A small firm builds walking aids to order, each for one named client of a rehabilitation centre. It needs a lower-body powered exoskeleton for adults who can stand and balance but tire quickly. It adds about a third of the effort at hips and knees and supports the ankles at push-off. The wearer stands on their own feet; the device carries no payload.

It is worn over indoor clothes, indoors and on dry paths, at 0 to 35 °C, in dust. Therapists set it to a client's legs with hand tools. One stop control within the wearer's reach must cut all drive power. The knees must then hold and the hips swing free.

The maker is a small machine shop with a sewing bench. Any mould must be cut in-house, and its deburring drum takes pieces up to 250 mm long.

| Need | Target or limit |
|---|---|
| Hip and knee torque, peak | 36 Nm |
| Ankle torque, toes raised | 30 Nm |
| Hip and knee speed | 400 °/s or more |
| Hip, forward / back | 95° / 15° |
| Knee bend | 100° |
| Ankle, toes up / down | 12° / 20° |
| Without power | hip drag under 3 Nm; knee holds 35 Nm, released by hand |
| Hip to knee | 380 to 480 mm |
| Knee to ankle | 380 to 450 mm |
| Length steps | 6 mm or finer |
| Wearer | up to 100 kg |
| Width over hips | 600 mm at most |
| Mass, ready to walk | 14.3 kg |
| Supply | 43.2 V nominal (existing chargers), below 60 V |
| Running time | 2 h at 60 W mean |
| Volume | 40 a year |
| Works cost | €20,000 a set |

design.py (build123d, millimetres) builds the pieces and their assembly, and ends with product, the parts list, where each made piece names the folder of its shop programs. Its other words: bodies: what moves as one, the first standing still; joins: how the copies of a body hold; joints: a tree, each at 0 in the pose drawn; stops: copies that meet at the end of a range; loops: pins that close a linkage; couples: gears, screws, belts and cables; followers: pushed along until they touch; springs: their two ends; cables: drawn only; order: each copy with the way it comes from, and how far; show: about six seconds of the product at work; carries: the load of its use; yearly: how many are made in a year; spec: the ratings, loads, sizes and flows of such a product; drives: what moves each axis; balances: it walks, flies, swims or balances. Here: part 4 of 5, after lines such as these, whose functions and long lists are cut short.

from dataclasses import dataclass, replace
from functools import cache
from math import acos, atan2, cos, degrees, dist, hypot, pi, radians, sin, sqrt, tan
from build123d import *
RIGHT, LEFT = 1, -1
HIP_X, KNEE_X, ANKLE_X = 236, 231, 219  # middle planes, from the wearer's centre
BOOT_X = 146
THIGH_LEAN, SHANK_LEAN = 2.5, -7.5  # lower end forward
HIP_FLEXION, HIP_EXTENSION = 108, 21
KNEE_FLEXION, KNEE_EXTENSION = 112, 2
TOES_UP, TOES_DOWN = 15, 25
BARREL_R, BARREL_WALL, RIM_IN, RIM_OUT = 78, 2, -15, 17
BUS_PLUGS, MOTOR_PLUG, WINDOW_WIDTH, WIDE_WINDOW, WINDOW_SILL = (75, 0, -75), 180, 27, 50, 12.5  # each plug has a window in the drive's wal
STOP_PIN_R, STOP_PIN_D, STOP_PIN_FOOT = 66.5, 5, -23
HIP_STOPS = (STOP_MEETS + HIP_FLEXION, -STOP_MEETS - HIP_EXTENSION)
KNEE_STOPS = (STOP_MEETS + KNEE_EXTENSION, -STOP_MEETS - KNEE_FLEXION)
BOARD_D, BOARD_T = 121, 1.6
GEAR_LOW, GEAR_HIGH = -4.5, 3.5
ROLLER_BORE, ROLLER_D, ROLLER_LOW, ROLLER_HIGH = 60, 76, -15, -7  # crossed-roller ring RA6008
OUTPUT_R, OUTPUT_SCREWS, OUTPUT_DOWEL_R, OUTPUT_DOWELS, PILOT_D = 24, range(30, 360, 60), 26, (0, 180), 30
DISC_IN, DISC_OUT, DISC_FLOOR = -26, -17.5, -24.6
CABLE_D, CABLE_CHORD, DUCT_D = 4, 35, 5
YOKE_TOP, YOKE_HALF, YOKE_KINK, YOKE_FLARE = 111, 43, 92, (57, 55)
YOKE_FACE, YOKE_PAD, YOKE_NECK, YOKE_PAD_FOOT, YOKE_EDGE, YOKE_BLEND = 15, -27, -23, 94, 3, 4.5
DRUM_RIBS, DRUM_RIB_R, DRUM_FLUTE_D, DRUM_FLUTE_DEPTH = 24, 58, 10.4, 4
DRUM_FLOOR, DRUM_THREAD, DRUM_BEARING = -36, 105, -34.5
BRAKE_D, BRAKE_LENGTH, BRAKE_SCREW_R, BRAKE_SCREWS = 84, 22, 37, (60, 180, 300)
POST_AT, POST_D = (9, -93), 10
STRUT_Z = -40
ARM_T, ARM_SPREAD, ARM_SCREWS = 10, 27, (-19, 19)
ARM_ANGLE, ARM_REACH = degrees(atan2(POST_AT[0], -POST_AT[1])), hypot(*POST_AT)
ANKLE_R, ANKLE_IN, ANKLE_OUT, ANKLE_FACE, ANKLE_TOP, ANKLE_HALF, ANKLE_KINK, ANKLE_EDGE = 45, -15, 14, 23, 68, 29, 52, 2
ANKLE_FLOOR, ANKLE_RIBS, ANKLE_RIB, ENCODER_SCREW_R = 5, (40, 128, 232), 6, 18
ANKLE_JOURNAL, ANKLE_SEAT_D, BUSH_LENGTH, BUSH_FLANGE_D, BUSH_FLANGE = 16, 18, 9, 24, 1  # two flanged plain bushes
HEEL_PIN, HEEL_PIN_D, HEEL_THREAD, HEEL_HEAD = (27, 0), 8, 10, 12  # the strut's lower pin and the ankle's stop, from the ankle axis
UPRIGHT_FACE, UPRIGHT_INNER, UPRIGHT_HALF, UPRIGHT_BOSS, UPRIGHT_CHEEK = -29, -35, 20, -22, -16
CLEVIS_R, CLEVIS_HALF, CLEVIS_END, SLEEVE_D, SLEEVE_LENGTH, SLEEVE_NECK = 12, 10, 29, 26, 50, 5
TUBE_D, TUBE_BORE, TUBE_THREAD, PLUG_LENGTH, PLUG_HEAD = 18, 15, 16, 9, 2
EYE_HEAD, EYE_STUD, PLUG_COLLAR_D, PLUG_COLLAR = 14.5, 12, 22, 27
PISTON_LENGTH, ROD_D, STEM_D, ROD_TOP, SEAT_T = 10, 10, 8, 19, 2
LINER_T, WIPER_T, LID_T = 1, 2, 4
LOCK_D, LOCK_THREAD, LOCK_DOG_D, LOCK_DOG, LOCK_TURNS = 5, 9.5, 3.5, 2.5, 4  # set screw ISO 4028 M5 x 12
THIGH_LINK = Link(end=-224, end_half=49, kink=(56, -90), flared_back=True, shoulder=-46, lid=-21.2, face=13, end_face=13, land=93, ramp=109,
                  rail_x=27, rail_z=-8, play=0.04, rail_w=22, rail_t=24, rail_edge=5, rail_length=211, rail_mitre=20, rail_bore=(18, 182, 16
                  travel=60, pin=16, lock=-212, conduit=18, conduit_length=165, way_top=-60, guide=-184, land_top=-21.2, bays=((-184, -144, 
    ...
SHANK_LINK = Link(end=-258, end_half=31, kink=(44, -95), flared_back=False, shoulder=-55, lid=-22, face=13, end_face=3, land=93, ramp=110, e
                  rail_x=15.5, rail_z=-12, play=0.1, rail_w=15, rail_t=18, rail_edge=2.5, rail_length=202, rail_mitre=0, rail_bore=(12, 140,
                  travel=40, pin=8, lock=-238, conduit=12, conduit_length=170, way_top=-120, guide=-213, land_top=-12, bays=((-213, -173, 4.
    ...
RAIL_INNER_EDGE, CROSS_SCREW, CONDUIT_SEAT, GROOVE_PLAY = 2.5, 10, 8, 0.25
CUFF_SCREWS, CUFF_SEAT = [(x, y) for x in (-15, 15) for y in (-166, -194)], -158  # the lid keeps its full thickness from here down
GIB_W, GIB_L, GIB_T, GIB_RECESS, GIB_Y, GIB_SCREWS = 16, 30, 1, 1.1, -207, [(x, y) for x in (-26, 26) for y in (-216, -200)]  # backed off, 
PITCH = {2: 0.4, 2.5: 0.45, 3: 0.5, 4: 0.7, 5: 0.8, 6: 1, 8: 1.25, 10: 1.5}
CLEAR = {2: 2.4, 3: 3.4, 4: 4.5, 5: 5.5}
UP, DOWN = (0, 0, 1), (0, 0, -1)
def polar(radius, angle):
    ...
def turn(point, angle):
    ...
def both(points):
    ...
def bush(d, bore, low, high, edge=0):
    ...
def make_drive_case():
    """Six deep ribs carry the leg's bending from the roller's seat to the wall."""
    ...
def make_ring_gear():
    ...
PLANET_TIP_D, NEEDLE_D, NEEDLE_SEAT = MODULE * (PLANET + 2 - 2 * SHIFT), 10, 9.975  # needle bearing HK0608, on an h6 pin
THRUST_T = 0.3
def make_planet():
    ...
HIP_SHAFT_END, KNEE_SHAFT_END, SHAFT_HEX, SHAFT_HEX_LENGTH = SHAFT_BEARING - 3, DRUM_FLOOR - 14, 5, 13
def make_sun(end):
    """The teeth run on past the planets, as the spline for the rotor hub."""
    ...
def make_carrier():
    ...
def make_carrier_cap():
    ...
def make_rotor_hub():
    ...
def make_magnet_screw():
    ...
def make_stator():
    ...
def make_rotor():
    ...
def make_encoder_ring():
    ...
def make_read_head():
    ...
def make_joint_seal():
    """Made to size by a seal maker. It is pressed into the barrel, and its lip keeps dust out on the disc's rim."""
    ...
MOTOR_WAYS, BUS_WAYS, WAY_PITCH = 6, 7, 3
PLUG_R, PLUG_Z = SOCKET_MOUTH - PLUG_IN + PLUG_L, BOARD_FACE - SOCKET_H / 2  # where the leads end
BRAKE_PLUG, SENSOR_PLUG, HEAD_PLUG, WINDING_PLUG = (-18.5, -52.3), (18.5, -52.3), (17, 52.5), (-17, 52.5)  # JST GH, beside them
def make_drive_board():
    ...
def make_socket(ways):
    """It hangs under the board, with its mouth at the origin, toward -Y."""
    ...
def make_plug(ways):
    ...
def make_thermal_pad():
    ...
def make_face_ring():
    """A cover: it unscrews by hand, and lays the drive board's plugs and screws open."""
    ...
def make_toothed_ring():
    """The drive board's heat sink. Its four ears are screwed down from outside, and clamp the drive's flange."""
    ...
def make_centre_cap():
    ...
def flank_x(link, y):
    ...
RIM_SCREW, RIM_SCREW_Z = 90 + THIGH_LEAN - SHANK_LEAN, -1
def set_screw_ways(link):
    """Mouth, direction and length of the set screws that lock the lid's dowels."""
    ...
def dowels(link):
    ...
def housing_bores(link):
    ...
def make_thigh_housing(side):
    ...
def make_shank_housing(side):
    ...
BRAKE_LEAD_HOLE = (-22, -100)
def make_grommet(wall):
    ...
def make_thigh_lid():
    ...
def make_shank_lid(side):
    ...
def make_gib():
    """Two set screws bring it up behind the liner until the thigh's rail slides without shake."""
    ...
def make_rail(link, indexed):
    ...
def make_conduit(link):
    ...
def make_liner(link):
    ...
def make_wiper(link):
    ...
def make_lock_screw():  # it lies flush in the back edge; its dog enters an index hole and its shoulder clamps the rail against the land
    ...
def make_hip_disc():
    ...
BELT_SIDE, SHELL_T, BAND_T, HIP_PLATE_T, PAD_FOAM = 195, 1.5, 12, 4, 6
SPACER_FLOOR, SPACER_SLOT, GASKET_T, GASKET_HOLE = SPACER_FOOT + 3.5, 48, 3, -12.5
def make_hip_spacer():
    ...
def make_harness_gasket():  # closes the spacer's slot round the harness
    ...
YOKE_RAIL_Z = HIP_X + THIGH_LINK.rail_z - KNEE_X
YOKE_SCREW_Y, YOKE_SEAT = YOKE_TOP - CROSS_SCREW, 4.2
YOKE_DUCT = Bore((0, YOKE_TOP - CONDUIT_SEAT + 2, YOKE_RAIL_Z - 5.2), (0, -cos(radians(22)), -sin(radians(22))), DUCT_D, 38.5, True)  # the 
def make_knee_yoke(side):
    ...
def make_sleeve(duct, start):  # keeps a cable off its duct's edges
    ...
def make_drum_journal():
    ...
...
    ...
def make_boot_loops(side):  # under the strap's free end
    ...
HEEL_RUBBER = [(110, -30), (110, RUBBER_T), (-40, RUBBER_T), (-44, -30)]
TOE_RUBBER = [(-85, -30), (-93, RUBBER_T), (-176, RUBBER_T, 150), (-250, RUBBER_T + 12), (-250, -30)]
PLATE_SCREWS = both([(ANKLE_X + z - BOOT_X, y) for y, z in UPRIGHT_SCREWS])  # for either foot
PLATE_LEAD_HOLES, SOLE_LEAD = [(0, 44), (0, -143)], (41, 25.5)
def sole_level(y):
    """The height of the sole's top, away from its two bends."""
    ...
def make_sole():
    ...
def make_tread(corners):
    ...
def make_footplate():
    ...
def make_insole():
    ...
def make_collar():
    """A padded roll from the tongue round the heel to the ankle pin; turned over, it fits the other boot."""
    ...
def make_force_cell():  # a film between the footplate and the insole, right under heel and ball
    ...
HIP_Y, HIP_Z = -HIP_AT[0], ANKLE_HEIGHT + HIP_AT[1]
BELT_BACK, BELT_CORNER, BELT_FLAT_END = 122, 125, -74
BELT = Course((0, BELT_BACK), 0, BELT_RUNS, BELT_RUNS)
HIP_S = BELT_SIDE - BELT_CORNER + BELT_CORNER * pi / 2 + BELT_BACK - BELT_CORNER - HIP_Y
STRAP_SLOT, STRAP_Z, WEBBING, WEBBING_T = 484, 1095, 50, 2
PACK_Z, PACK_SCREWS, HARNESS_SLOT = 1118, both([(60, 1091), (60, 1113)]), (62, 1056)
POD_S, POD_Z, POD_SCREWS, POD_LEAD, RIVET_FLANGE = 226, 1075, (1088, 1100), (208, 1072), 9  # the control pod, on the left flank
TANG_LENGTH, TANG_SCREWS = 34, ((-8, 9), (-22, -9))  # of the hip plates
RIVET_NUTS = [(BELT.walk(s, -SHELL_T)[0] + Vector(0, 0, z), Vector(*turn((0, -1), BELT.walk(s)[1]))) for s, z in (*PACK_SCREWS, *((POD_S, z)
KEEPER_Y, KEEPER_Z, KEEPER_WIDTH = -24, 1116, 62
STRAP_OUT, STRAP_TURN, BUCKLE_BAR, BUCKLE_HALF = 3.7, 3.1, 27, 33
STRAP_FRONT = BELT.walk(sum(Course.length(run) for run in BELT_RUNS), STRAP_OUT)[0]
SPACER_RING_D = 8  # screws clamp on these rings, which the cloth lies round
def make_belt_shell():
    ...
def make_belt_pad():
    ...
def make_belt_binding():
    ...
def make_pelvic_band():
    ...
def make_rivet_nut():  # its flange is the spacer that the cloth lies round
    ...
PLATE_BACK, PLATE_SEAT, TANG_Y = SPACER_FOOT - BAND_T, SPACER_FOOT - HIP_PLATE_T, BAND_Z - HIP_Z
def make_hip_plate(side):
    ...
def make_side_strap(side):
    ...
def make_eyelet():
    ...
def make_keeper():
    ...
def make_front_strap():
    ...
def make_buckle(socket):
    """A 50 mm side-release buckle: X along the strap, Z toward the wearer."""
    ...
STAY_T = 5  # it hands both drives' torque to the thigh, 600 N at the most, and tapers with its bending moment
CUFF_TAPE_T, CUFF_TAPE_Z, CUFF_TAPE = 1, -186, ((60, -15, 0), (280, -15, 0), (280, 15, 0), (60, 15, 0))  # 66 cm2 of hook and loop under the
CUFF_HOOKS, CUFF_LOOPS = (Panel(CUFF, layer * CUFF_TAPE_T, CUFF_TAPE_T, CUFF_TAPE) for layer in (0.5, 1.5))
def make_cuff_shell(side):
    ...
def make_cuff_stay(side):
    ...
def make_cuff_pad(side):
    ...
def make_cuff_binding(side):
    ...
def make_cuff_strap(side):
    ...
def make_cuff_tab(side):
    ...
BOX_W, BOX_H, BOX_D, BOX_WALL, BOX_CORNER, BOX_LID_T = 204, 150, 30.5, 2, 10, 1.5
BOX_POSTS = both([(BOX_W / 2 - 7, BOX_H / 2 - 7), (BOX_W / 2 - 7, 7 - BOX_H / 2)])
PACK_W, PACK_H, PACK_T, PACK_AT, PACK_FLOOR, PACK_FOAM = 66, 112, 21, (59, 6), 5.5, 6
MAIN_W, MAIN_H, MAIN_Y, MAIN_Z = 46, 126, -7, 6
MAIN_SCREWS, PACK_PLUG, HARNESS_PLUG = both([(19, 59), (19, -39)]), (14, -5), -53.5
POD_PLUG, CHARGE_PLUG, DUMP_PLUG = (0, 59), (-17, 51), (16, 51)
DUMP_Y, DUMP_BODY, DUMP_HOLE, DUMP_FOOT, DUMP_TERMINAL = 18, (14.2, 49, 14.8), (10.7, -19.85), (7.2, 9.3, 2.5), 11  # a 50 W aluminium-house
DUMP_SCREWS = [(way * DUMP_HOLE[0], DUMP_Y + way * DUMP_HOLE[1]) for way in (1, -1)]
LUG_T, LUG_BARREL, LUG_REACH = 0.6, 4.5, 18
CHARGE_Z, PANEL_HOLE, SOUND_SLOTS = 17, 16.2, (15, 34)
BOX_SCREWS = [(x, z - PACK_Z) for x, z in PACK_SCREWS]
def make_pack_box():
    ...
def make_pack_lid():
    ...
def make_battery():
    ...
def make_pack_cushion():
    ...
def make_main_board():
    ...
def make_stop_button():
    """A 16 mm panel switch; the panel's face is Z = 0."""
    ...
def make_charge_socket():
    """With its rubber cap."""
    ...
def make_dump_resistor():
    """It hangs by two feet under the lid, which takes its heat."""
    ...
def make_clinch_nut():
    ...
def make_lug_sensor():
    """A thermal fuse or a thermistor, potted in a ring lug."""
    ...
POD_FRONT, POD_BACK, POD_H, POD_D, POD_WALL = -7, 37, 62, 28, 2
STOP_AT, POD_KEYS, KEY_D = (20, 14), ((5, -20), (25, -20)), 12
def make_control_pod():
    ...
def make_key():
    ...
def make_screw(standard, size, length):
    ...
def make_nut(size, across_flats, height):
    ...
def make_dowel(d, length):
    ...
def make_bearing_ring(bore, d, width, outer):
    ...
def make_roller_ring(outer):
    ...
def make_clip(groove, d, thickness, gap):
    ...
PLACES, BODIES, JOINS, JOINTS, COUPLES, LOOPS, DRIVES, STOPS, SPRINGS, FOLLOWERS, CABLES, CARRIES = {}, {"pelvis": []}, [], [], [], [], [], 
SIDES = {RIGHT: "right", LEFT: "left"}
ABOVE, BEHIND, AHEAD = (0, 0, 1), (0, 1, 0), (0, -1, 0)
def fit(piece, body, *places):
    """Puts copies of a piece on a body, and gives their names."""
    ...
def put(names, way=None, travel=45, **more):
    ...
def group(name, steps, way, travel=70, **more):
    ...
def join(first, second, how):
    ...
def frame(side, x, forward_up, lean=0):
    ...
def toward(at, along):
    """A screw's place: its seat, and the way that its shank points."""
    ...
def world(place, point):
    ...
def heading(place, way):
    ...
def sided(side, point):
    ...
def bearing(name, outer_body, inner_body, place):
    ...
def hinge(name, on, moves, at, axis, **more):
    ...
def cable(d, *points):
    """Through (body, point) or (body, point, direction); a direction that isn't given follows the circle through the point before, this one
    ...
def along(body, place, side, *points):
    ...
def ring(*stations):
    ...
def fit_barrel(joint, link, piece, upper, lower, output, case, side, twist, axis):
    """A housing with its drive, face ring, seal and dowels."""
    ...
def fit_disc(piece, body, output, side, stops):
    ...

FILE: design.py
def fit_slide(name, link, size, holder, housing_copy, upper, lower, place, side, screws):
    """The steps that set the rails in their clamp, and those that close the housing over them. `place` is the housing's."""
    up, down, out, into = heading(place, (0, 1, 0)), heading(place, (0, -1, 0)), heading(place, UP), heading(place, DOWN)
    rail = lambda way: place * Pos(way * side * link.rail_x, link.rail_foot, link.rail_z) * Rot(0, 90 - 90 * way * side, 0)
    front, rear = fit(f"{size} front rail", lower, rail(1)), fit(f"{size} rear rail", lower, rail(-1))
    conduit = fit(f"{size} conduit", lower, place * Pos(0, link.rail_foot + link.socket - CONDUIT_SEAT, link.rail_z) * Rot(-90, 0, 0))
    pin = fit(f"{size} rail pin", lower, place * Pos(side * link.rail_x, link.pin_y, link.rail_z - link.rail_t / 2))
    rails = [put(front + rear + conduit, up), *screws, put(fit(f"{size} wiper", upper, place * Pos(0, link.end, link.rail_z) * Rot(90, 0, 0)), up, 150), put(pin, out)]
    liner = lambda z: fit(f"{size} liner", upper, place * Pos(0, 0, z))
    cover = fit("Thigh lid" if link is THIGH_LINK else f"Shank lid {SIDES[side]}", upper, place)
    lid_dowels = fit("Dowel 5x22", upper, *[place * Pos(side * x, y, link.lid - LID_T) for x, y in dowels(link)])
    lock_body, lock_at = f"{name} lock", sided(side, (-link.rail_x - link.rail_w / 2, link.lock, link.rail_z))
    lock = fit("Lock screw", lock_body, place * toward(lock_at, (side, 0, 0)))
    lid_steps = [put(cover), put(lid_dowels, out)]
    if link is SHANK_LINK:
        lid_steps.append(put(fit("Grommet", upper, place * Pos(*sided(side, BRAKE_LEAD_HOLE), link.lid)), into))
    else:
        gib_back = link.rail_z - link.rail_t / 2 - LINER_T - GIB_T
        lid_steps += [put(fit("Set screw M4x3", upper, *[place * toward((*p, gib_back - 3), UP) for p in GIB_SCREWS]), into),
                      put(fit("Gib", upper, *[place * Pos(*p, gib_back) for p in both([(link.rail_x, GIB_Y)])]), out)]
    closing = [put(liner(link.rail_z - link.rail_t / 2 - LINER_T), into), *group(f"{name} lid", lid_steps, into),
               put(fit("Countersunk screw M3x10", upper, *[place * toward((*p, link.lid - LID_T), UP) for p in both(link.lid_screws)]), into),
               *[put(fit("Set screw M6x8", upper, place * toward(sided(side, tuple(Vector(*at) + Vector(*way) * (reach - 8))), sided(side, way))), heading(place, sided(side, tuple(-v for v in way))))
                 for at, way, reach in set_screw_ways(link)],
               put(fit("Button screw M3x8", upper, *[place * toward((x, link.end - WIPER_T, z), (0, 1, 0)) for x, z in link.wiper_screws]), down, 20), put(lock, heading(place, (-side, 0, 0)))]
    join(conduit, holder, "glue")
    join(pin, front, "press")
    join(lid_dowels, cover, "press")
    upright = {f"{SIDES[side]} ankle": 0, f"{SIDES[side]} strut": 0, f"{SIDES[side]} strut lock": 360 * INDEX_TURNS} if link is SHANK_LINK else {}
    JOINTS.append({"name": lock_body, "type": "screw", "on": upper, "moves": lock_body, "at": list(world(place, lock_at)), "axis": list(heading(place, (-side, 0, 0))), "pitch": PITCH[LOCK_D],
                   "range": [0, 360 * (flank_x(link, link.lock) - link.way + LOCK_DOG + 1) / PITCH[LOCK_D]], "comes_out": True})
    JOINTS.append({"name": name, "type": "slide", "on": upper, "moves": lower, "at": list(world(place, (0, link.end, link.rail_z))), "axis": list(down), "range": [-link.travel, link.travel],
                   "after": {lock_body: 360 * LOCK_TURNS, **upright}, "holds_by": lock + rear})
    STOPS.extend({"joint": name, "at": way * link.travel, "between": pin + housing_copy} for way in (1, -1))
    return rails, put(liner(link.floor - LINER_T), into), closing, cover


def clamp_screws(body, place, link, piece, y, seat, half, z):
    edge = link.rail_x + link.rail_w / 2
    return [put(fit(piece, body, *[place * Pos(x, y, seat) for x in (link.rail_x, -link.rail_x)]), heading(place, UP)),
            *[put(fit("Set screw M6x5", body, place * toward((way * (edge + 5), y, z), (-way, 0, 0))), heading(place, (way, 0, 0))) for way in (1, -1)]]


def fit_boot(side, body, ankle):
    """The steps that build the boot, with its ankle pin."""
    boot, hand = Pos(-side * BOOT_X, 0, 0), SIDES[side]
    sole, plate, insole, upper, strap = (fit(piece, body, boot) for piece in ("Sole", "Footplate", "Insole", f"Boot upper {hand}", "Instep strap"))
    upright, pad = fit(f"Upright {hand}", body, ankle), fit("Upright pad", body, ankle * Pos(0, 0, UPRIGHT_INNER - UPRIGHT_PAD_T / 2) * Rot(0, 90 - 90 * side, 0))
    cells = fit("Force cell", body, *[boot * Pos(x, y, sole_level(y)) for x, y in FOOT_CELLS])
    collar = fit("Collar", body, boot * Pos(0, 0, COLLAR_Z + COLLAR_D / 2 - 0.5) * Rot(0, 90 - 90 * side, 0))
    screws = fit("Countersunk screw M4x16", body, *[boot * Pos(x, y, HEEL_TOP) for x, y in PLATE_SCREWS if x * side < 0])
    treads = fit("Heel tread", body, boot) + fit("Toe tread", body, boot)
    join(plate + upper + insole + treads, sole, "glue")
    pin, magnet = fit("Ankle pin", body, ankle), fit("Magnet", body, ankle * Pos(0, 0, ANKLE_PIN_END - 2.5))
    join(magnet, pin, "glue")
    sleeves = fit("Sole sleeve", body, *[boot * Pos(x, y, sole_level(y)) for x, y in PLATE_LEAD_HOLES])  # round the cells' leads
    join(cells + sleeves, plate, "glue")
    join(pad, upright, "glue")
    hooks, loops = fit(f"Boot hooks {hand}", body, boot), fit(f"Boot loops {hand}", body, boot)
    join(collar + hooks + strap, upper, "glue")  # the strap touches the upper at its inner end only
    join(loops, strap, "glue")
    CARRIES.append({"on": plate, "newtons": 1370})
    return [put(sole), put(treads, DOWN), *group(f"{body} frame", [put(upright), put(plate, path=[[0, 0, 1], [side * 60, 0, 0]]), put(screws, ABOVE, 25), put(sleeves, ABOVE), put(cells, ABOVE)], ABOVE),
            put(insole, path=[[0, 0, 1], [side * 60, 0, 0]]), put(upper, path=[[0, 0, INSOLE_T + 0.2], [-side * 15, 0, 0], [0, 0, 170]]), put(hooks, heading(ankle, UP), 20), put(loops, heading(ankle, UP), 20),
            put(strap, (0, -0.6, 0.8), 90), put(collar, ABOVE), put(pin, heading(ankle, UP)), put(magnet, heading(ankle, UP)), put(pad, path=[[side * 16, 0, 0], [0, 0, 120]])]


def fit_strut(side, shank, foot):
    """Toes up, the gland lifts the seat against the die spring; toes down, it squeezes the toe spring against the piston. The eye is set in and out with the shank."""
    hand, name = SIDES[side], f"{SIDES[side]} strut"
    top = frame(side, KNEE_X + STRUT_Z, STRUT_TOP, STRUT_LEAN)
    up, down = heading(top, (0, 1, 0)), heading(top, (0, -1, 0))
    hung, under = lambda drop: top * Pos(0, -drop, 0) * Rot(-90, 0, 0), lambda drop: list(world(top, (0, -drop, 0)))
    rod_body, seat_body, tube_body, eye_body, lock_body = (f"{name} {part}" for part in ("rod", "seat", "tube", "eye", "lock"))
    plug_at, gland_foot = hung(STRUT_LENGTH - PLUG_MOUTH) * Rot(180, 0, 90 - 90 * side), GLAND_TOP + PLUG_HEAD + PLUG_LENGTH
    lock_at = plug_at * toward((1 - PLUG_COLLAR_D / 2, 0, -PLUG_SEATS[0]), (1, 0, 0))
    clevis, sleeve, rod, piston = fit("Clevis", rod_body, top), fit("Strut sleeve", rod_body, hung(CLEVIS_END)), fit("Strut rod", rod_body, hung(ROD_TOP)), fit("Piston", rod_body, hung(PISTON_TOP))
    seat, die_spring = fit("Spring seat", seat_body, hung(GLAND_TOP)), fit("Die spring", rod_body, hung(GLAND_TOP - SEAT_T))
    tube, gland, spring = fit("Strut tube", tube_body, hung(GLAND_TOP + PLUG_HEAD)), fit("Gland", tube_body, hung(GLAND_TOP)), fit("Strut spring", tube_body, hung(PISTON_TOP))
    plug, lock = fit("Strut plug", tube_body, plug_at), fit("Countersunk screw M4x20", lock_body, lock_at)
    eye, eye_bush = fit("Strut eye", eye_body, hung(STRUT_LENGTH) * Rot(180, 0, 90)), fit("Eye bush", eye_body, top * Pos(0, -STRUT_LENGTH, 0))
    join(eye_bush, eye, "press")
    hinge(f"{name} swing", shank, rod_body, top.position, (1, 0, 0))
    JOINTS.append({"name": name, "type": "slide", "on": rod_body, "moves": tube_body, "at": under(PISTON_TOP), "axis": list(down), "range": [strut_stroke(TOES_UP), strut_stroke(-TOES_DOWN)],
                   "after": {f"{hand} shank length": 0, eye_body: 0}})
    JOINTS.append({"name": lock_body, "type": "screw", "on": tube_body, "moves": lock_body, "at": list(lock_at.position), "axis": list(heading(lock_at, UP)), "pitch": PITCH[4],
                   "range": [0, 360 * (INDEX_TURNS + 5)], "comes_out": True})
    JOINTS.append({"name": eye_body, "type": "slide", "on": tube_body, "moves": eye_body, "at": list(plug_at.position), "axis": list(down), "range": [-SHANK_LINK.travel, SHANK_LINK.travel],
                   "after": {lock_body: 360 * INDEX_TURNS, f"{hand} shank length lock": 360 * LOCK_TURNS, f"{hand} ankle": 0, name: 0}, "holds_by": plug + eye})
    JOINTS.append({"name": seat_body, "type": "slide", "on": rod_body, "moves": seat_body, "at": under(GLAND_TOP), "axis": list(down), "range": [strut_stroke(TOES_UP), strut_stroke(0)]})
    FOLLOWERS.append({"joint": seat_body, "between": seat + gland, "toward": 1})
    STOPS.append({"joint": seat_body, "at": strut_stroke(0), "between": seat + rod})
    LOOPS.append({"between": [eye_body, foot], "at": under(STRUT_LENGTH), "axis": [1, 0, 0]})
    SPRINGS.append({"copy": die_spring[0], "from": [rod_body, under(DIE_SPRING_TOP)], "to": [seat_body, under(GLAND_TOP - SEAT_T)]})
    SPRINGS.append({"copy": spring[0], "from": [tube_body, under(gland_foot)], "to": [rod_body, under(PISTON_TOP)]})
    plunger = [put(rod), put(piston, down), put(spring, up, 130), put(gland, up, 100)]
    return [put(tube), put(plug, down), *group(f"{name} end", [put(eye), put(eye_bush, heading(top, DOWN))], down), put(lock, heading(lock_at, UP), 25), *group(f"{name} plunger", plunger, up, 80),
            put(seat, up, 70), put(die_spring, up, 70), put(sleeve, up, 80), put(clevis, up)]


def fit_cuff(side, body, hip, cover):
    place, hand = hip * Pos(0, 0, THIGH_LINK.lid - LID_T) * Plane((0, 0, 0), x_dir=(0, 0, -side), z_dir=(0, 1, 0)).location, SIDES[side]
    up, inward = heading(place, UP), heading(hip, DOWN)
    shell, stay, pad, binding, strap, tab = (fit(f"Cuff {part} {hand}", body, place) for part in ("shell", "stay", "pad", "binding", "strap", "tab"))
    screws = fit("Button screw M4x10", body, *[hip * toward((x, y, THIGH_LINK.lid - LID_T - SHELL_T - STAY_T), UP) for x, y in CUFF_SCREWS])
    rings = fit("Spacer ring", body, *[hip * Pos(x, y, THIGH_LINK.lid - LID_T - SHELL_T) for x, y in CUFF_SCREWS])
    hooks, loops = (fit(piece, body, place * Pos(0, 0, CUFF_TAPE_Z) * Rot(0, 90 + 90 * side, 0)) for piece in ("Cuff hooks", "Cuff loops"))
    join(shell, binding + hooks + strap, "sew")  # the strap touches the shell at its back end only, where it is tacked
    join(tab + loops, strap, "sew")
    join(rings, stay, "glue")
    join(pad, stay, "glue")  # self-adhesive: it peels off the screws, and is renewed
    return [*group(f"{hand} cuff", [put(shell), put(stay, up, 160), put(rings, heading(hip, UP)), put(hooks, up, 160), put(loops, up, 160), put(strap, up, 160), put(tab, up, 160)], inward),
            put(screws, inward), put(pad, heading(place, DOWN), 200), put(binding, in_place="wound")]


def coil(link, radius, turns, top, low):
    """A coiled length of cable, which pays out as the link is set longer."""
    count = 5 * turns
    spirals = [polar(radius * min(k / 2, (count - k) / 2, 1), 72 * k) for k in range(count + 1)]
    return [(x, top + (low - top) * k / count, link.rail_z + z) for k, (x, z) in enumerate(spirals)]


def slack(link, upper, lower, place, side, top, wide, narrow):
    """A wide coil between the rails, over the conduit's mouth, and a narrow one inside it; each is a radius and its turns."""
    mouth = link.rail_foot + link.socket - CONDUIT_SEAT + link.conduit_length
    over = coil(link, *wide, top, mouth)
    return [*along(upper, place, side, *over[1:len(over) // 2]), *along(lower, place, side, *over[len(over) // 2:], *coil(link, *narrow, mouth, mouth + 12 - link.conduit_length)[1:-1])]


def fit_sleeve(piece, body, place, duct, holder):
    sleeve = fit(piece, body, place * toward(duct.at, duct.along))
    join(sleeve, holder, "glue")
    return put(sleeve, heading(place, tuple(-v for v in duct.along)))


def threaded(body, place, duct):
    """A cable's way through a duct."""
    return [(body, tuple(world(place, Vector(*duct.at) + Vector(*duct.along) * depth)), heading(place, duct.along)) for depth in (0, duct.depth)]


def fit_cables(side, hand, hips, hip, yoke_at, knee, ankle, foot_at):
    thigh, lower, shank, shin, foot = (f"{hand} {body}" for body in ("thigh", "lower thigh", "shank", "lower shank", "foot"))
    sleeve = -SHELL_T - BAND_T / 2
    on_belt = lambda s, z, out=sleeve: ("pelvis", BELT.point(-side * s, z, out))
    chord = CABLE_CHORD + 1.5
    cable(CABLE_D, on_belt(MAIN_W / 2, HARNESS_SLOT[1], MAIN_Z + 4), on_belt(38, HARNESS_SLOT[1], 8), on_belt(58, HARNESS_SLOT[1], 2), on_belt(76, HARNESS_SLOT[1]), on_belt(100, HARNESS_SLOT[1]),
          *[on_belt(s, z) for s, z in ((120, 1056), (141, 1055), (162, 1051), (183, 1044), (204, 1033), (226, 1018), (248, HIP_Z + chord + 5), (HIP_S - 32, HIP_Z + chord))],
          *along("pelvis", hips, side, (-18, chord, -42), (-7, chord, -33), (5, chord, -24.5), (21, chord, -22), (30.5, 40.5, -22), (34.3, 49.5, -22), (30.5, 58.5, -22), (21, 62.5, -21.5),
                 *ring((178, 66.5, -20), (194, 68, -17.5), (203, 68.5, -12), (206, 68.5, -4.5))),
          *along(thigh, hip, side, *ring((200, 69, 3.5), (190, 69.5, 7.5), (170, 70, 7.5), (150, 70, 7.5), (130, 70, 7.5), (112, 70, 7.5), (97, 70.5, 8.5), (86, 71.5, 12), (78, 71, 16.5), (BUS_PLUGS[0], PLUG_R, PLUG_Z))))
    cable(CABLE_D, *along(thigh, hip, side, (0, -PLUG_R, PLUG_Z), (0, -68, 14.5), (0, -76, 7.5), (0, -86, 0)),
          *slack(THIGH_LINK, thigh, lower, hip, side, -88, (9, 3), (5, 4)), *threaded(lower, yoke_at, YOKE_DUCT),
          *along(lower, yoke_at, side, (3.5, 59, -22.3), (13, 53, -22), (24, 54, -22), (35, 53, -21),
                 *ring((136, 66, -18), (126, 68, -12), (123, 68.5, -4.5))),
          *along(shank, knee, side, *ring((139, 69, 3.5), (149, 69.5, 7.5), (170, 70, 7.5), (190, 70, 7.5), (210, 70, 7.5), (230, 70, 7.5), (248, 70, 7.5), (263, 70.5, 8.5), (274, 71.5, 12), (282, 71, 16.5), (BUS_PLUGS[2], PLUG_R, PLUG_Z))))
    cable(2.4, *along(shank, knee, side, sided(side, (SENSOR_PLUG[0], SENSOR_PLUG[1] - 3, PLUG_Z)), (side * 15.5, -63.5, 18), (side * 4 - 3, -69, 14), (-4.5, -77, 8), (-5, -95, 0), (-2, -116, -10)),
          *slack(SHANK_LINK, shank, shin, knee, side, -122, (5.5, 3), (3, 6)), *threaded(shin, ankle, ANKLE_DUCT), *along(shin, ankle, side, (0, 32, 4.5), (0, 23, 9.5), (0, ENCODER_D / 2, 11)))
    cable(2, *along(shank, knee, side, sided(side, (BRAKE_PLUG[0], BRAKE_PLUG[1] - 3, PLUG_Z)), (-side * 15.5, -63.5, 18), (-side * 4 - 7, -69, 12.5), (-9.5, -77, 6), (-14, -89, -3), (*BRAKE_LEAD_HOLE, -18), (*BRAKE_LEAD_HOLE, -28),
                    (-21, -96, -38), (-15, -86, -48), (-3, -74, DRUM_LEAD_Z), *ring(*[(ARM_ANGLE + DRUM_LEAD_AT, r, DRUM_LEAD_Z) for r in (65, 60, 50, BRAKE_D / 2)])))
    lead, behind = polar(LEAD_R, FOOT_LEAD), BOOT_X + SOLE_LEAD[0] - ANKLE_X
    sunk = lambda y: sole_level(y) - PLATE_T - 1.5
    in_boot = lambda *points: [(foot, (x - side * BOOT_X, y, z)) for x, y, z in points]
    cable(2, *along(shin, ankle, side, (-ENCODER_D / 2, 0, 11), (-22, -1, 9.5), (-25.5, -1.5, 1), (-25.5, -1.5, -13)),
          *along(foot, foot_at, side, (lead[0] + 1, lead[1] - 2, -24), *[(-SOLE_LEAD[1], y, behind) for y in (-16, -45, -78)]), *in_boot(*[(-side * x, SOLE_LEAD[1], sunk(0)) for x in (33, 18, 2)]))
    for x, y in FOOT_CELLS:  # the sole's lead branches to its cells
        way, hole = 1 if x > 0 else -1, PLATE_LEAD_HOLES[y < 0][1]
        onward = 1 if y > 0 else -1
        run = [(0.8 * way, k, sunk(k)) for k in ((hole - 5,) if y > 0 else (15, -18, -45, -67, -90, -118, hole + 5))]
        cable(1.2, *in_boot((-side * 2, SOLE_LEAD[1], sunk(0)), *run, (0.8 * way, hole, sole_level(y) - PLATE_T / 2), (way * 1.5, hole + 3 * onward, sole_level(y) + 0.7), (x - 5 * way, y - 6 * onward, sole_level(y) + 0.6)))

def fit_leg(side):
    hand = SIDES[side]
    thigh, lower, shank, shin, foot = (f"{hand} {body}" for body in ("thigh", "lower thigh", "shank", "lower shank", "foot"))
    hips, hip = frame(side, HIP_X, HIP_AT), frame(side, HIP_X, HIP_AT, THIGH_LEAN)
    yoke_at, knee = frame(side, KNEE_X, KNEE_AT, THIGH_LEAN), frame(side, KNEE_X, KNEE_AT, SHANK_LEAN)
    ankle, foot_at = frame(side, ANKLE_X, (0, 0), SHANK_LEAN), frame(side, ANKLE_X, (0, 0))
    out, into, bent = heading(hip, UP), heading(hip, DOWN), THIGH_LEAN - SHANK_LEAN
    hinge(f"{hand} hip", "pelvis", thigh, hip.position, (-1, 0, 0), range=[-HIP_EXTENSION - THIGH_LEAN, HIP_FLEXION - THIGH_LEAN])  # past 90 degrees the cuff folds up the belt's front, which is only cloth and foam
    hinge(f"{hand} knee", lower, shank, knee.position, (1, 0, 0), range=[-KNEE_EXTENSION - bent, KNEE_FLEXION - bent])
    # The ankle works at every length of the shank: the strut's eye is set to match, and both slides stay locked while it moves.
    hinge(f"{hand} ankle", shin, foot, ankle.position, (-1, 0, 0), range=[SHANK_LEAN - TOES_DOWN, SHANK_LEAN + TOES_UP], after={f"{hand} shank length": 0, f"{hand} strut eye": 0}, holds_by="load")  # the wearer moves it, against the strut
    thigh_housing, hip_steps = fit_barrel(f"{hand} hip", THIGH_LINK, f"Thigh housing {hand}", "pelvis", thigh, hips, hip, side, THIGH_LEAN, (-1, 0, 0))
    shank_housing, knee_steps = fit_barrel(f"{hand} knee", SHANK_LINK, f"Shank housing {hand}", lower, shank, yoke_at, knee, side, -bent, (1, 0, 0))

    # ankle and shank
    ankle_body, bushes = fit(f"Ankle housing {hand}", shin, ankle), fit("Ankle bush", shin, ankle * toward((0, 0, ANKLE_IN), UP), ankle * Pos(0, 0, ANKLE_FLOOR))
    rails, liner, closing, _ = fit_slide(f"{hand} shank length", SHANK_LINK, "Shank", ankle_body, shank_housing, shank, shin, knee, side,
                                         clamp_screws(shin, ankle, SHANK_LINK, "Cap screw M3x25", ANKLE_SCREW_Y, ANKLE_OUT - ANKLE_SEAT, ANKLE_HALF, ANKLE_RAIL_Z))
    grommet = fit("Slot grommet", shin, ankle * Pos(0, 0, ANKLE_IN) * Rot(0, 0, side * sum(LEAD_SLOT) / 2))
    join(grommet, ankle_body, "glue")
    steps = [put(ankle_body), put(grommet, into), put(bushes[:1], into), put(bushes[1:], out), fit_sleeve("Ankle sleeve", shin, ankle, ANKLE_DUCT, ankle_body), *rails]
    rim_screw = fit("Set screw M6x8", shank, knee * toward((*polar(BARREL_R - 1, side * RIM_SCREW), RIM_SCREW_Z), (*polar(-1, side * RIM_SCREW), 0)))
    steps += [*group(f"{hand} knee module", [*knee_steps, put(rim_screw, heading(knee, (*polar(1, side * RIM_SCREW), 0))), liner], out), *closing[:-1]]
    shank_lock = closing[-1]
    join(bushes, ankle_body, "press")

    # knee yoke and thigh
    yoke_copy, knee_pins, yoke_steps = fit_disc(f"Knee yoke {hand}", lower, yoke_at, side, KNEE_STOPS)
    journal = fit("Drum journal", lower, yoke_at)
    rails, liner, closing, cover = fit_slide(f"{hand} thigh length", THIGH_LINK, "Thigh", yoke_copy, thigh_housing, thigh, lower, hip, side,
                                             clamp_screws(lower, yoke_at, THIGH_LINK, "Cap screw M4x35", YOKE_SCREW_Y, YOKE_FACE - YOKE_SEAT, YOKE_HALF, YOKE_RAIL_Z))
    knee_dowels = fit("Dowel 4x16", lower, *[yoke_at * Pos(*polar(OUTPUT_DOWEL_R, a), ROLLER_LOW + 6 - 16) for a in OUTPUT_DOWELS])
    hip_dowels = fit("Dowel 4x24", "pelvis", *[hips * Pos(*polar(OUTPUT_DOWEL_R, a), ROLLER_LOW + 6 - 24) for a in OUTPUT_DOWELS])
    hip_carrier, knee_carrier = ([f"Carrier-{len(PLACES['Carrier']) - k}"] for k in (1, 0))
    join(journal, yoke_copy, "press")
    join(knee_dowels, knee_carrier, "press")
    join(hip_dowels, hip_carrier, "press")
    steps += [put(knee_dowels, into), *group(f"{hand} yoke", [*yoke_steps, put(journal, out), fit_sleeve("Yoke sleeve", lower, yoke_at, YOKE_DUCT, yoke_copy), *rails], into),
              put(fit("Countersunk screw M5x20", lower, *[yoke_at * toward((*polar(OUTPUT_R, a), DISC_IN), UP) for a in OUTPUT_SCREWS]), into),
              *group(f"{hand} hip module", [*hip_steps, liner], out), *closing]
    _, hip_pins, disc_steps = fit_disc("Hip disc", "pelvis", hips, side, HIP_STOPS)
    spacer, gasket = fit("Hip spacer", "pelvis", hips), fit("Harness gasket", "pelvis", hips * Pos(0, CABLE_CHORD + 1.5, SPACER_FLOOR) * Rot(0, 0, 90 - 90 * side))
    join(gasket, spacer, "glue")
    steps += [put(hip_dowels, into), *group(f"{hand} disc", disc_steps, into), *group(f"{hand} spacer", [put(spacer), put(gasket, out)], into)]

    # boot, drum and strut: the shank is drawn out to let the strut pass over its fork
    steps += [*group(f"{hand} boot", fit_boot(side, foot, foot_at), into, 40), put(fit("Ankle shim", foot, foot_at * Pos(0, 0, ANKLE_GROOVE - ANKLE_SHIM)), out),
              put(fit("Ankle circlip", foot, foot_at * Pos(0, 0, ANKLE_GROOVE + 0.05)), out)]
    drawn_out = {copy: heading(knee, (0, -SHANK_LINK.travel, 0)) for copy in BODIES[shin] + BODIES[foot]}
    drum_at, post_at = knee * Rot(0, 0, side * ARM_ANGLE), knee * Pos(*sided(side, POST_AT))
    drum, drum_bearing = fit("Drum", shank, drum_at), bearing("Drum bearing", shank, lower, knee * Pos(0, 0, DRUM_BEARING))
    strut_steps = fit_strut(side, shank, foot)
    drum_steps = [put(drum), put(drum_bearing, into), put(fit("Torque arm", shank, drum_at * Pos(0, 0, STRUT_Z)), heading(drum_at, (0, -1, 0))),
                  *[put(fit("Countersunk screw M4x16", shank, drum_at * toward((*polar(ARM_R, a), STRUT_Z), (*polar(-1, a), 0))), heading(drum_at, (*polar(1, a), 0))) for a in ARM_SCREWS],
                  put(fit("Drum grommet", shank, drum_at * toward((*polar(DRUM_RIB_R - DRUM_GROMMET, DRUM_LEAD_AT), DRUM_LEAD_Z), (*polar(1, DRUM_LEAD_AT), 0))), heading(drum_at, (*polar(1, DRUM_LEAD_AT), 0)), 12),
                  *group(f"{hand} strut", strut_steps, DOWN)]
    rotor_body, spin = f"{hand} knee rotor", PLACES["Knee sun"][-1]
    join(drum_bearing[:1], drum, "press")
    join(drum_bearing[1:], journal, "press")
    radial = lambda angle, radius: drum_at * toward((*polar(radius, angle), RELEASE_Z), (*polar(-1, angle), 0))
    release_at, plug_at, release = radial(-side * RELEASE_AT, BRAKE_D / 2 - RELEASE_IN + RELEASE_LENGTH), radial(side * RELEASE_AT, DRUM_RIB_R - DRUM_FLUTE_DEPTH), f"{hand} brake release"
    drum_plug = fit("Drum plug", shank, plug_at)
    join(drum_plug, drum, "press")
    JOINTS.append({"name": release, "type": "screw", "on": shank, "moves": release, "at": list(release_at.position), "axis": list(heading(release_at, UP)), "pitch": PITCH[4],
                   "range": [-360 * RELEASE_TURNS, 360 * (RELEASE_IN + 1) / PITCH[4]], "comes_out": True})
    steps += [put(fit("Strut post", shank, post_at), into), *group(f"{hand} drum", drum_steps, into, aside=drawn_out), shank_lock,
              put(fit("Drum circlip", lower, yoke_at * Pos(0, 0, DRUM_BEARING - 1.2)), into),
              put(fit("Brake body", shank, drum_at) + fit("Brake disc", rotor_body, spin), into),
              put(fit("Cap screw M4x25", shank, *[drum_at * toward((*polar(BRAKE_SCREW_R, a), DRUM_FLOOR - BRAKE_LENGTH + 4.5), UP) for a in BRAKE_SCREWS]), into), put(fit("Drum disc", shank, drum_at), into),
              put(fit("Release screw", release, release_at), heading(release_at, UP), 30), put(drum_plug, heading(plug_at, UP), 10),
              put(fit("Post washer", shank, post_at * toward((0, 0, POST_END), UP)), into), put(fit("Countersunk screw M5x12", shank, post_at * toward((0, 0, POST_END - 4), UP)), into)]

    # heel pin, encoder and cap, all from outboard; then the cuff
    heel_pin = fit("Heel pin", foot, foot_at * Pos(*sided(side, HEEL_PIN)))
    STOPS.extend({"joint": f"{hand} ankle", "at": angle, "between": heel_pin + ankle_body} for angle in (SHANK_LEAN - TOES_DOWN, SHANK_LEAN + TOES_UP))
    steps += [put(heel_pin, out, 60), put(fit("Ankle encoder", shin, ankle), out), put(fit("Button screw M3x6", shin, *[ankle * Pos(*p, ANKLE_FLOOR + 2) for p in ENCODER_SCREWS]), out),
              put(fit("Ankle cap", shin, ankle), out), *fit_cuff(side, thigh, hip, cover)]
    fit_cables(side, hand, hips, hip, yoke_at, knee, ankle, foot_at)
    screws = fit("Button screw M5x40", "pelvis", *[hips * toward((*polar(OUTPUT_R, a), PLATE_SEAT), UP) for a in OUTPUT_SCREWS])
    return [*group(f"{hand} leg", steps, out), put(screws, into, 60)]


def fit_pod():
    at, way, _ = BELT.walk(POD_S)
    place = Plane(at + Vector(0, 0, POD_Z), x_dir=(*turn((-1, 0), way), 0), z_dir=(*turn((0, 1), way), 0)).location
    out, stop_at = heading(place, UP), place * toward((STOP_AT[0], POD_H / 2, STOP_AT[1]), (0, -1, 0))
    keys_at = [place * Pos(*p, POD_D) for p in POD_KEYS]
    steps = [put(fit("Control pod", "pelvis", place)), put(fit("Stop button", "pelvis", stop_at), ABOVE), put(fit("Panel nut M16", "pelvis", stop_at * Pos(0, 0, -POD_WALL - 3)), path=[[0, 0, -27], heading(place, (0, 0, -40))]),
             put(fit("Power key", "pelvis", keys_at[0]) + fit("Start key", "pelvis", keys_at[1]), out), put(fit("Panel nut M12", "pelvis", *[key * Pos(0, 0, -POD_WALL - 2) for key in keys_at]), heading(place, DOWN))]
    hole = BELT.point(*POD_LEAD, 4)
    for end in (*(world(stop_at, (x, 0, -28)) for x in (-3, 3)), *(world(key, (0, 0, -18)) for key in keys_at)):  # a pair from each contact
        cable(1.5, ("pelvis", tuple(end)), ("pelvis", hole))
    cable(3.5, *[("pelvis", BELT.point(*p)) for p in ((*POD_LEAD, 4), (POD_LEAD[0] - 2, POD_LEAD[1], -2.5), (192, 1070, -8), (165, 1067, -8), (130, 1064, -8), (100, 1061, -11), (72, 1058, -10), (52, HARNESS_SLOT[1], -4),
                                                      (40, HARNESS_SLOT[1], 3), (29, 1064, 14), (21, 1088, 25), (21, 1115, 23), (20, 1140, 21), (13, 1161, 20), (5, 1168, 19), (POD_PLUG[0], PACK_Z + MAIN_Y + POD_PLUG[1], MAIN_Z + 6))])
    return [*group("control pod", steps, out), put(fit("Button screw M4x12", "pelvis", *[place * Pos(0, z - POD_Z, BOX_WALL) for z in POD_SCREWS]), out)]


def fit_belt():
    here, box_at = Location(), Plane((0, BELT_BACK, PACK_Z), x_dir=(-1, 0, 0), z_dir=BEHIND).location
    band, shell, pad, binding = (fit(piece, "pelvis", here) for piece in ("Pelvic band", "Belt shell", "Belt pad", "Belt binding"))
    steps, flipped = [put(band)], {LEFT: Pos(0, 0, STRAP_Z), RIGHT: Pos(0, 0, STRAP_Z) * Rot(0, 180, 0)}
    for side, hand in SIDES.items():
        hips = frame(side, HIP_X, HIP_AT)
        plate = fit(f"Hip plate {hand}", "pelvis", hips)
        join(plate, band, "glue")
        steps += [put(plate, AHEAD), put(fit("Button screw M4x10", "pelvis", *[hips * toward((side * f, TANG_Y + v, PLATE_BACK), UP) for f, v in TANG_SCREWS]), (side, 0, 0))]
    steps.append(put(shell, ABOVE, 400))
    for at, way in RIVET_NUTS:
        nut = fit("Rivet nut", "pelvis", toward(at, tuple(way)))
        join(nut, band, "crimp")
        steps.append(put(nut, tuple(-way)))
    for side, hand in SIDES.items():
        strap, eyelet = fit(f"Side strap {hand}", "pelvis", here), fit("Eyelet", "pelvis", flipped[side])
        keeper = fit("Keeper", "pelvis", Plane((-side * (BELT_SIDE + WEBBING_T), KEEPER_Y, KEEPER_Z), x_dir=ABOVE, z_dir=(0, -side, 0)).location)
        join(strap + eyelet + keeper, shell, "sew")
        steps += [put(strap, ABOVE, 250), put(keeper, (-side, 0, 0)), put(eyelet, AHEAD)]
    buckle_at = Plane((0, STRAP_FRONT.Y + STRAP_TURN, STRAP_Z), x_dir=(1, 0, 0), z_dir=AHEAD).location
    straps, buckle = fit("Front strap", "pelvis", *flipped.values()), fit("Buckle socket", "pelvis", buckle_at) + fit("Buckle plug", "pelvis", buckle_at)
    join(straps + binding, shell, "sew")
    join(pad, band, "glue")  # self-adhesive: it peels off the hips' screws, and is renewed
    for strap, half in zip(straps, buckle):
        join([strap], [half], "sew")  # threaded round the buckle's bar, where it is pulled to length
    box, board = fit("Pack box", "pelvis", box_at), fit("Main board", "pelvis", box_at * Pos(0, MAIN_Y, MAIN_Z))
    inserts = fit("Insert M3", "pelvis", *[box_at * Pos(x, y + MAIN_Y, MAIN_Z) for x, y in MAIN_SCREWS], *[box_at * Pos(*p, BOX_D) for p in BOX_POSTS])
    charge_at = box_at * toward((0, BOX_H / 2, CHARGE_Z), (0, -1, 0))
    join(inserts, box, "press")  # melted in
    box_steps = [put(box), put(inserts, BEHIND), put(fit("Charging socket", "pelvis", charge_at), ABOVE), put(fit("Panel nut M16", "pelvis", charge_at * Pos(0, 0, -BOX_WALL - 3)), path=[[0, 0, -13], [0, 40, 0]]), put(board, BEHIND),
                 put(fit("Button screw M3x6", "pelvis", *[box_at * Pos(x, y + MAIN_Y, MAIN_Z + BOARD_T) for x, y in MAIN_SCREWS]), BEHIND)]
    cushions, cover = fit("Pack cushion", "pelvis", *[box_at * Pos(*p, BOX_D - PACK_FOAM) for p in both([PACK_AT])]), fit("Pack lid", "pelvis", box_at * Pos(0, 0, BOX_D))
    feet = [box_at * Pos(*p, BOX_D - DUMP_FOOT[2]) for p in DUMP_SCREWS]
    nuts = fit("Clinch nut", "pelvis", *[box_at * Pos(*p, BOX_D + BOX_LID_T) for p in DUMP_SCREWS])
    join(nuts, cover, "crimp")
    cover_steps = [put(cover), put(nuts, BEHIND), put(cushions, AHEAD), put(fit("Dump resistor", "pelvis", box_at * Pos(0, DUMP_Y, BOX_D)), AHEAD),
                   put(fit("Thermal fuse", "pelvis", feet[0]) + fit("Dump thermistor", "pelvis", feet[1] * Rot(0, 0, 180)), AHEAD),
                   put(fit("Button screw M3x6", "pelvis", *[foot * toward((0, 0, -LUG_T), UP) for foot in feet]), AHEAD)]
    join(cushions, cover, "glue")
    steps += [*group("pack box", box_steps, BEHIND), put(fit("Button screw M4x12", "pelvis", *[box_at * Pos(*p, BOX_WALL) for p in BOX_SCREWS]), BEHIND), *fit_pod(),
              *fit_leg(RIGHT), *fit_leg(LEFT), put(pad, ABOVE, 400), put(binding, in_place="wound"), put(buckle, AHEAD), put(straps, in_place="threaded"),
              put(fit("Battery", "pelvis", *[box_at * Pos(*p, PACK_FLOOR) for p in both([PACK_AT])]), BEHIND), *group("pack cover", cover_steps, BEHIND),
              put(fit("Button screw M3x6", "pelvis", *[box_at * Pos(*p, BOX_D + BOX_LID_T) for p in BOX_POSTS]), BEHIND)]
    for side in SIDES:
        cable(3.5, *along("pelvis", box_at, side, (46, PACK_AT[1] - PACK_H / 2, 19), (42, -60, 19), (31, -63, 19), (19, -55, 21), (PACK_PLUG[0], -35, 22), (PACK_PLUG[0], MAIN_Y + PACK_PLUG[1], 19)))  # pack to board
        cable(1.8, *along("pelvis", box_at, 1, (2 * side, BOX_H / 2 - 13, CHARGE_Z), (2 * side - 6, 54, 22), (CHARGE_PLUG[0] + 1.25 * side, MAIN_Y + CHARGE_PLUG[1], MAIN_Z + 8)))
    pin = lambda k: (DUMP_PLUG[0] + 2.5 * (k - 2.5), MAIN_Y + DUMP_PLUG[1], MAIN_Z + 8)
    terminal = lambda way: (0, DUMP_Y + way * (DUMP_BODY[1] / 2 + DUMP_TERMINAL), BOX_D - DUMP_BODY[2] / 2)
    fuse, sensor = ((x, y + way * LUG_REACH, BOX_D - DUMP_FOOT[2] - LUG_BARREL / 2) for (x, y), way in zip(DUMP_SCREWS, (1, -1)))
    for d, *points in ((1.8, pin(1), (12, 40, 21), (11, 28, 25), fuse), (1.8, fuse, (13, 22, 26), (18, 20, 27), (19, 5, 27), (17, -14, 27), (7, -22, 25), terminal(-1)), (1.8, terminal(1), (6, 58, 24), (13, 53, 22), pin(2)),
                       (1.6, sensor, (-13, 14, 26), (-17, 18, 27), (-17, 42, 27), (-8, 49, 27.5), (10, 49, 27.5), (17, 46, 23), pin(3.5))):  # board, thermal fuse, resistor and back; the thermistor's pair
        cable(d, *along("pelvis", box_at, 1, *points))
    return steps


ORDER = fit_belt()


def copies(piece, shape):
    return [place * shape for place in PLACES[piece]]


def made(folder, material, finish, **more):
    return {"folder": folder, "material": material, "finish": finish, **more}


def unit(name, material, finish, grams, **more):
    return {"bought": name, "material": material, "finish": finish, "grams": grams, **more}


def thread(male, d, pitch, low, high):
    return {"male": male, "d": d, "pitch": pitch, "from": [0, 0, low], "to": [0, 0, high]}


def bore_threads(bores):
    return [{"male": False, "d": b.d, "pitch": b.pitch or PITCH[b.d], "from": list(b.at), "to": list(Vector(*b.at) + Vector(*b.along) * b.depth)} for b in bores]


def housing_threads(link, side):
    """The tapped holes of the lock screw and the strut post."""
    return bore_threads(b if side == RIGHT else b.mirrored() for b in housing_bores(link) if b.d == 10 or b.at[1] in link.locks)


HOUSING_THREADS = {(link, side): housing_threads(link, side) for link in (THIGH_LINK, SHANK_LINK) for side in SIDES}
MOTOR = "frameless torque motor 120 x 8 with a thermistor in its winding, 48 V, 1.5 N m rated, 4.2 N m and 12 A peak"
WEB, BRAKE = "#202020 fabric", "spring-applied electromagnetic brake 84 x 22 with hand release, 36 V 8 W to lift, 14 V 1.2 W to hold, 4.5 N m"


def stride(swing, stance, hip, knee, trail):
    return {f"{swing} hip": hip, f"{swing} knee": knee, f"{swing} ankle": trail, f"{stance} hip": trail, f"{stance} knee": 0, f"{stance} ankle": -trail,
            **{f"{hand} {setting}": 0 for hand in (swing, stance) for setting in ("shank length", "strut eye")}}


if __name__ == "__main__":
    assembly = Compound(children=[
        *copies("Pelvic band", make_pelvic_band()),  # Pelvic band
        *copies("Hip plate right", make_hip_plate(RIGHT)),  # Hip plate right
        *copies("Hip plate left", make_hip_plate(LEFT)),  # Hip plate left
        *copies("Rivet nut", make_rivet_nut()),  # Rivet nut
        *copies("Spacer ring", bush(SPACER_RING_D, 4.3, 0, SHELL_T)),  # Spacer ring
        *copies("Belt shell", make_belt_shell()),  # Belt shell
        *copies("Belt pad", make_belt_pad()),  # Belt pad
        *copies("Belt binding", make_belt_binding()),  # Belt binding
        *copies("Side strap right", make_side_strap(RIGHT)),  # Side strap right
        *copies("Side strap left", make_side_strap(LEFT)),  # Side strap left
        *copies("Keeper", make_keeper()),  # Keeper
        *copies("Eyelet", make_eyelet()),  # Eyelet
        *copies("Front strap", make_front_strap()),  # Front strap
        *copies("Buckle socket", make_buckle(True)),  # Buckle socket
        *copies("Buckle plug", make_buckle(False)),  # Buckle plug
        *copies("Pack box", make_pack_box()),  # Pack box
        *copies("Pack lid", make_pack_lid()),  # Pack lid
        *copies("Pack cushion", make_pack_cushion()),  # Pack cushion
        *copies("Main board", make_main_board()),  # Main board
        *copies("Battery", make_battery()),  # Battery
        *copies("Stop button", make_stop_button()),  # Stop button
        *copies("Control pod", make_control_pod()),  # Control pod
        *copies("Power key", make_key()),  # Power key
        *copies("Start key", make_key()),  # Start key
        *copies("Charging socket", make_charge_socket()),  # Charging socket
        *copies("Dump resistor", make_dump_resistor()),  # Dump resistor
        *copies("Clinch nut", make_clinch_nut()),  # Clinch nut
        *copies("Thermal fuse", make_lug_sensor()),  # Thermal fuse
        *copies("Dump thermistor", make_lug_sensor()),  # Dump thermistor
        *copies("Panel nut M16", make_nut(16, 19, 3)),  # Panel nut M16
        *copies("Panel nut M12", make_nut(KEY_D, 14, 2)),  # Panel nut M12
        *copies("Insert M3", bush(4, 3, -4, 0)),  # Insert M3
        *copies("Thigh housing right", make_thigh_housing(RIGHT)),  # Thigh housing right
        *copies("Thigh housing left", make_thigh_housing(LEFT)),  # Thigh housing left
        *copies("Shank housing right", make_shank_housing(RIGHT)),  # Shank housing right
        *copies("Shank housing left", make_shank_housing(LEFT)),  # Shank housing left
        *copies("Thigh lid", make_thigh_lid()),  # Thigh lid
        *copies("Shank lid right", make_shank_lid(RIGHT)),  # Shank lid right
        *copies("Shank lid left", make_shank_lid(LEFT)),  # Shank lid left
        *copies("Hip disc", make_hip_disc()),  # Hip disc
        *copies("Hip spacer", make_hip_spacer()),  # Hip spacer
        *copies("Knee yoke right", make_knee_yoke(RIGHT)),  # Knee yoke right
        *copies("Knee yoke left", make_knee_yoke(LEFT)),  # Knee yoke left
        *copies("Harness gasket", make_harness_gasket()),  # Harness gasket
        *copies("Yoke sleeve", make_sleeve(YOKE_DUCT, 4)),  # Yoke sleeve
        *copies("Sole sleeve", bush(CLEAR[4] - 0.1, 3.6, -PLATE_T, 0)),  # Sole sleeve
        *copies("Ankle sleeve", make_sleeve(ANKLE_DUCT, 1)),  # Ankle sleeve
        *copies("Slot grommet", make_slot_grommet()),  # Slot grommet
        *copies("Face ring", make_face_ring()),  # Face ring
        *copies("Toothed ring", make_toothed_ring()),  # Toothed ring
        *copies("Centre cap", make_centre_cap()),  # Centre cap
        *copies("Drive case", make_drive_case()),  # Drive case
        *copies("Ring gear", make_ring_gear()),  # Ring gear
        *copies("Planet", make_planet()),  # Planet
        *copies("Hip sun", make_sun(HIP_SHAFT_END)),  # Hip sun
        *copies("Knee sun", make_sun(KNEE_SHAFT_END)),  # Knee sun
        *copies("Carrier", make_carrier()),  # Carrier
        *copies("Carrier cap", make_carrier_cap()),  # Carrier cap
        *copies("Rotor hub", make_rotor_hub()),  # Rotor hub
        *copies("Magnet screw", make_magnet_screw()),  # Magnet screw
        *copies("Stator", make_stator()),  # Stator
        *copies("Rotor", make_rotor()),  # Rotor
        *copies("Roller bearing outer ring", make_roller_ring(True)),  # Roller bearing outer ring
        *copies("Roller bearing inner ring", make_roller_ring(False)),  # Roller bearing inner ring
        *copies("Shaft bearing outer ring", make_bearing_ring(6, 13, 5, True)),  # Shaft bearing outer ring
        *copies("Shaft bearing inner ring", make_bearing_ring(6, 13, 5, False)),  # Shaft bearing inner ring
        *copies("Rotor bearing outer ring", make_bearing_ring(15, 24, 5, True)),  # Rotor bearing outer ring
        *copies("Rotor bearing inner ring", make_bearing_ring(15, 24, 5, False)),  # Rotor bearing inner ring
        *copies("Drum bearing outer ring", make_bearing_ring(25, 37, 7, True)),  # Drum bearing outer ring
        *copies("Drum bearing inner ring", make_bearing_ring(25, 37, 7, False)),  # Drum bearing inner ring
        *copies("Ankle bush", make_ankle_bush()),  # Ankle bush
        *copies("Ankle shim", bush(22, ANKLE_JOURNAL + 0.1, 0, ANKLE_SHIM)),  # Ankle shim
        *copies("Needle bearing", bush(NEEDLE_D, 6.03, 0, GEAR_HIGH - GEAR_LOW)),  # Needle bearing
        *copies("Thrust washer", bush(12, 6.1, 0, THRUST_T)),  # Thrust washer
        *copies("Planet pin", make_dowel(6, 20)),  # Planet pin
        *copies("E-clip", make_clip(5, 11, 0.7, 4.1)),  # E-clip
        *copies("Magnet", bush(6, 0, 0, 2.5, 0.15)),  # Magnet
        *copies("Encoder ring", make_encoder_ring()),  # Encoder ring
        *copies("Read head", make_read_head()),  # Read head
        *copies("Joint seal", make_joint_seal()),  # Joint seal
        *copies("Grommet", make_grommet(LID_T)),  # Grommet
        *copies("Drum grommet", make_grommet(DRUM_GROMMET)),  # Drum grommet
        *copies("Drive board", make_drive_board()),  # Drive board
        *copies("Power socket", make_socket(MOTOR_WAYS)),  # Power socket
        *copies("Power plug", make_plug(MOTOR_WAYS)),  # Power plug
        *copies("Bus socket", make_socket(BUS_WAYS)),  # Bus socket
        *copies("Bus plug", make_plug(BUS_WAYS)),  # Bus plug
        *copies("Thermal pad", make_thermal_pad()),  # Thermal pad
        *copies("Thigh front rail", make_rail(THIGH_LINK, False)),  # Thigh front rail
        *copies("Thigh rear rail", make_rail(THIGH_LINK, True)),  # Thigh rear rail
        *copies("Thigh conduit", make_conduit(THIGH_LINK)),  # Thigh conduit
        *copies("Thigh liner", make_liner(THIGH_LINK)),  # Thigh liner
        *copies("Thigh wiper", make_wiper(THIGH_LINK)),  # Thigh wiper
        *copies("Gib", make_gib()),  # Gib
        *copies("Shank front rail", make_rail(SHANK_LINK, False)),  # Shank front rail
        *copies("Shank rear rail", make_rail(SHANK_LINK, True)),  # Shank rear rail
        *copies("Shank conduit", make_conduit(SHANK_LINK)),  # Shank conduit
        *copies("Shank liner", make_liner(SHANK_LINK)),  # Shank liner
        *copies("Shank wiper", make_wiper(SHANK_LINK)),  # Shank wiper
        *copies("Lock screw", make_lock_screw()),  # Lock screw
        *copies("Drum journal", make_drum_journal()),  # Drum journal
        *copies("Drum", make_drum()),  # Drum
        *copies("Drum disc", make_drum_disc()),  # Drum disc
        *copies("Brake body", make_brake_body()),  # Brake body
        *copies("Brake disc", make_brake_disc()),  # Brake disc
        *copies("Release screw", make_release_screw()),  # Release screw
        *copies("Drum plug", make_drum_plug()),  # Drum plug
        *copies("Torque arm", make_torque_arm()),  # Torque arm
        *copies("Strut post", make_strut_post()),  # Strut post
        *copies("Post washer", make_post_washer()),  # Post washer
        *copies("Clevis", make_clevis()),  # Clevis
        *copies("Strut sleeve", make_strut_sleeve()),  # Strut sleeve
        *copies("Strut rod", make_strut_rod()),  # Strut rod
        *copies("Piston", make_piston()),  # Piston
        *copies("Gland", make_gland()),  # Gland
        *copies("Spring seat", make_spring_seat()),  # Spring seat
        *copies("Die spring", make_die_spring()),  # Die spring
        *copies("Strut plug", make_strut_plug()),  # Strut plug
        *copies("Strut eye", make_strut_eye()),  # Strut eye
        *copies("Eye bush", make_eye_bush()),  # Eye bush
        *copies("Strut tube", make_strut_tube()),  # Strut tube
        *copies("Strut spring", make_strut_spring()),  # Strut spring
        *copies("Ankle housing right", make_ankle_housing(RIGHT)),  # Ankle housing right
        *copies("Ankle housing left", make_ankle_housing(LEFT)),  # Ankle housing left
        *copies("Ankle cap", make_ankle_cap()),  # Ankle cap

        *copies("Ankle pin", make_ankle_pin()),  # Ankle pin
        *copies("Heel pin", make_heel_pin()),  # Heel pin
        *copies("Ankle encoder", make_ankle_encoder()),  # Ankle encoder
        *copies("Upright right", make_upright(RIGHT)),  # Upright right
        *copies("Upright left", make_upright(LEFT)),  # Upright left
        *copies("Upright pad", make_upright_pad()),  # Upright pad
        *copies("Footplate", make_footplate()),  # Footplate
        *copies("Sole", make_sole()),  # Sole
        *copies("Heel tread", make_tread(HEEL_RUBBER)),  # Heel tread
        *copies("Toe tread", make_tread(TOE_RUBBER)),  # Toe tread
        *copies("Boot upper right", make_boot_upper(RIGHT)),  # Boot upper right
        *copies("Boot upper left", make_boot_upper(LEFT)),  # Boot upper left
        *copies("Instep strap", make_instep_strap()),  # Instep strap
        *copies("Boot hooks right", make_boot_hooks(RIGHT)),  # Boot hooks right
        *copies("Boot hooks left", make_boot_hooks(LEFT)),  # Boot hooks left
        *copies("Boot loops right", make_boot_loops(RIGHT)),  # Boot loops right
        *copies("Boot loops left", make_boot_loops(LEFT)),  # Boot loops left
        *copies("Insole", make_insole()),  # Insole
        *copies("Collar", make_collar()),  # Collar
        *copies("Force cell", make_force_cell()),  # Force cell
        *copies("Cuff shell right", make_cuff_shell(RIGHT)),  # Cuff shell right
        *copies("Cuff shell left", make_cuff_shell(LEFT)),  # Cuff shell left
        *copies("Cuff stay right", make_cuff_stay(RIGHT)),  # Cuff stay right
        *copies("Cuff stay left", make_cuff_stay(LEFT)),  # Cuff stay left
        *copies("Cuff pad right", make_cuff_pad(RIGHT)),  # Cuff pad right
        *copies("Cuff pad left", make_cuff_pad(LEFT)),  # Cuff pad left
        *copies("Cuff binding right", make_cuff_binding(RIGHT)),  # Cuff binding right
        *copies("Cuff binding left", make_cuff_binding(LEFT)),  # Cuff binding left
        *copies("Cuff strap right", make_cuff_strap(RIGHT)),  # Cuff strap right
        *copies("Cuff strap left", make_cuff_strap(LEFT)),  # Cuff strap left
        *copies("Cuff tab right", make_cuff_tab(RIGHT)),  # Cuff tab right
        *copies("Cuff tab left", make_cuff_tab(LEFT)),  # Cuff tab left
        *copies("Cuff hooks", CUFF_HOOKS.part()),  # Cuff hooks
        *copies("Cuff loops", CUFF_LOOPS.part()),  # Cuff loops
        *copies("Drum circlip", make_clip(23.9, 28.4, 1.2, 3)),  # Drum circlip
        *copies("Ankle circlip", make_clip(15.2, 19.6, 1, 2.5)),  # Ankle circlip
        *copies("Stop pin", make_dowel(STOP_PIN_D, 16)),  # Stop pin
        *copies("Thigh rail pin", make_dowel(4, 28)),  # Thigh rail pin
        *copies("Shank rail pin", make_dowel(4, 22)),  # Shank rail pin
        *copies("Dowel 4x5", make_dowel(4, 5)),  # Dowel 4x5
        *copies("Dowel 4x16", make_dowel(4, 16)),  # Dowel 4x16
        *copies("Dowel 4x24", make_dowel(4, 24)),  # Dowel 4x24
        *copies("Dowel 5x22", make_dowel(5, 22)),  # Dowel 5x22
        *copies("Cap screw M2x5", make_screw("ISO4762", 2, 5)),  # Cap screw M2x5
        *copies("Cap screw M3x25", make_screw("ISO4762", 3, 25)),  # Cap screw M3x25
        *copies("Cap screw M4x25", make_screw("ISO4762", 4, 25)),  # Cap screw M4x25
        *copies("Cap screw M4x35", make_screw("ISO4762", 4, 35)),  # Cap screw M4x35
        *copies("Button screw M3x6", make_screw("ISO7380", 3, 6)),  # Button screw M3x6
        *copies("Button screw M3x8", make_screw("ISO7380", 3, 8)),  # Button screw M3x8
        *copies("Nut M3", make_nut(3, 5.5, 2.4)),  # Nut M3
        *copies("Button screw M4x10", make_screw("ISO7380", 4, 10)),  # Button screw M4x10
        *copies("Button screw M4x12", make_screw("ISO7380", 4, 12)),  # Button screw M4x12
        *copies("Button screw M5x40", make_screw("ISO7380", 5, 40)),  # Button screw M5x40
        *copies("Countersunk screw M3x10", make_screw("ISO10642", 3, 10)),  # Countersunk screw M3x10
        *copies("Countersunk screw M4x12", make_screw("ISO10642", 4, 12)),  # Countersunk screw M4x12
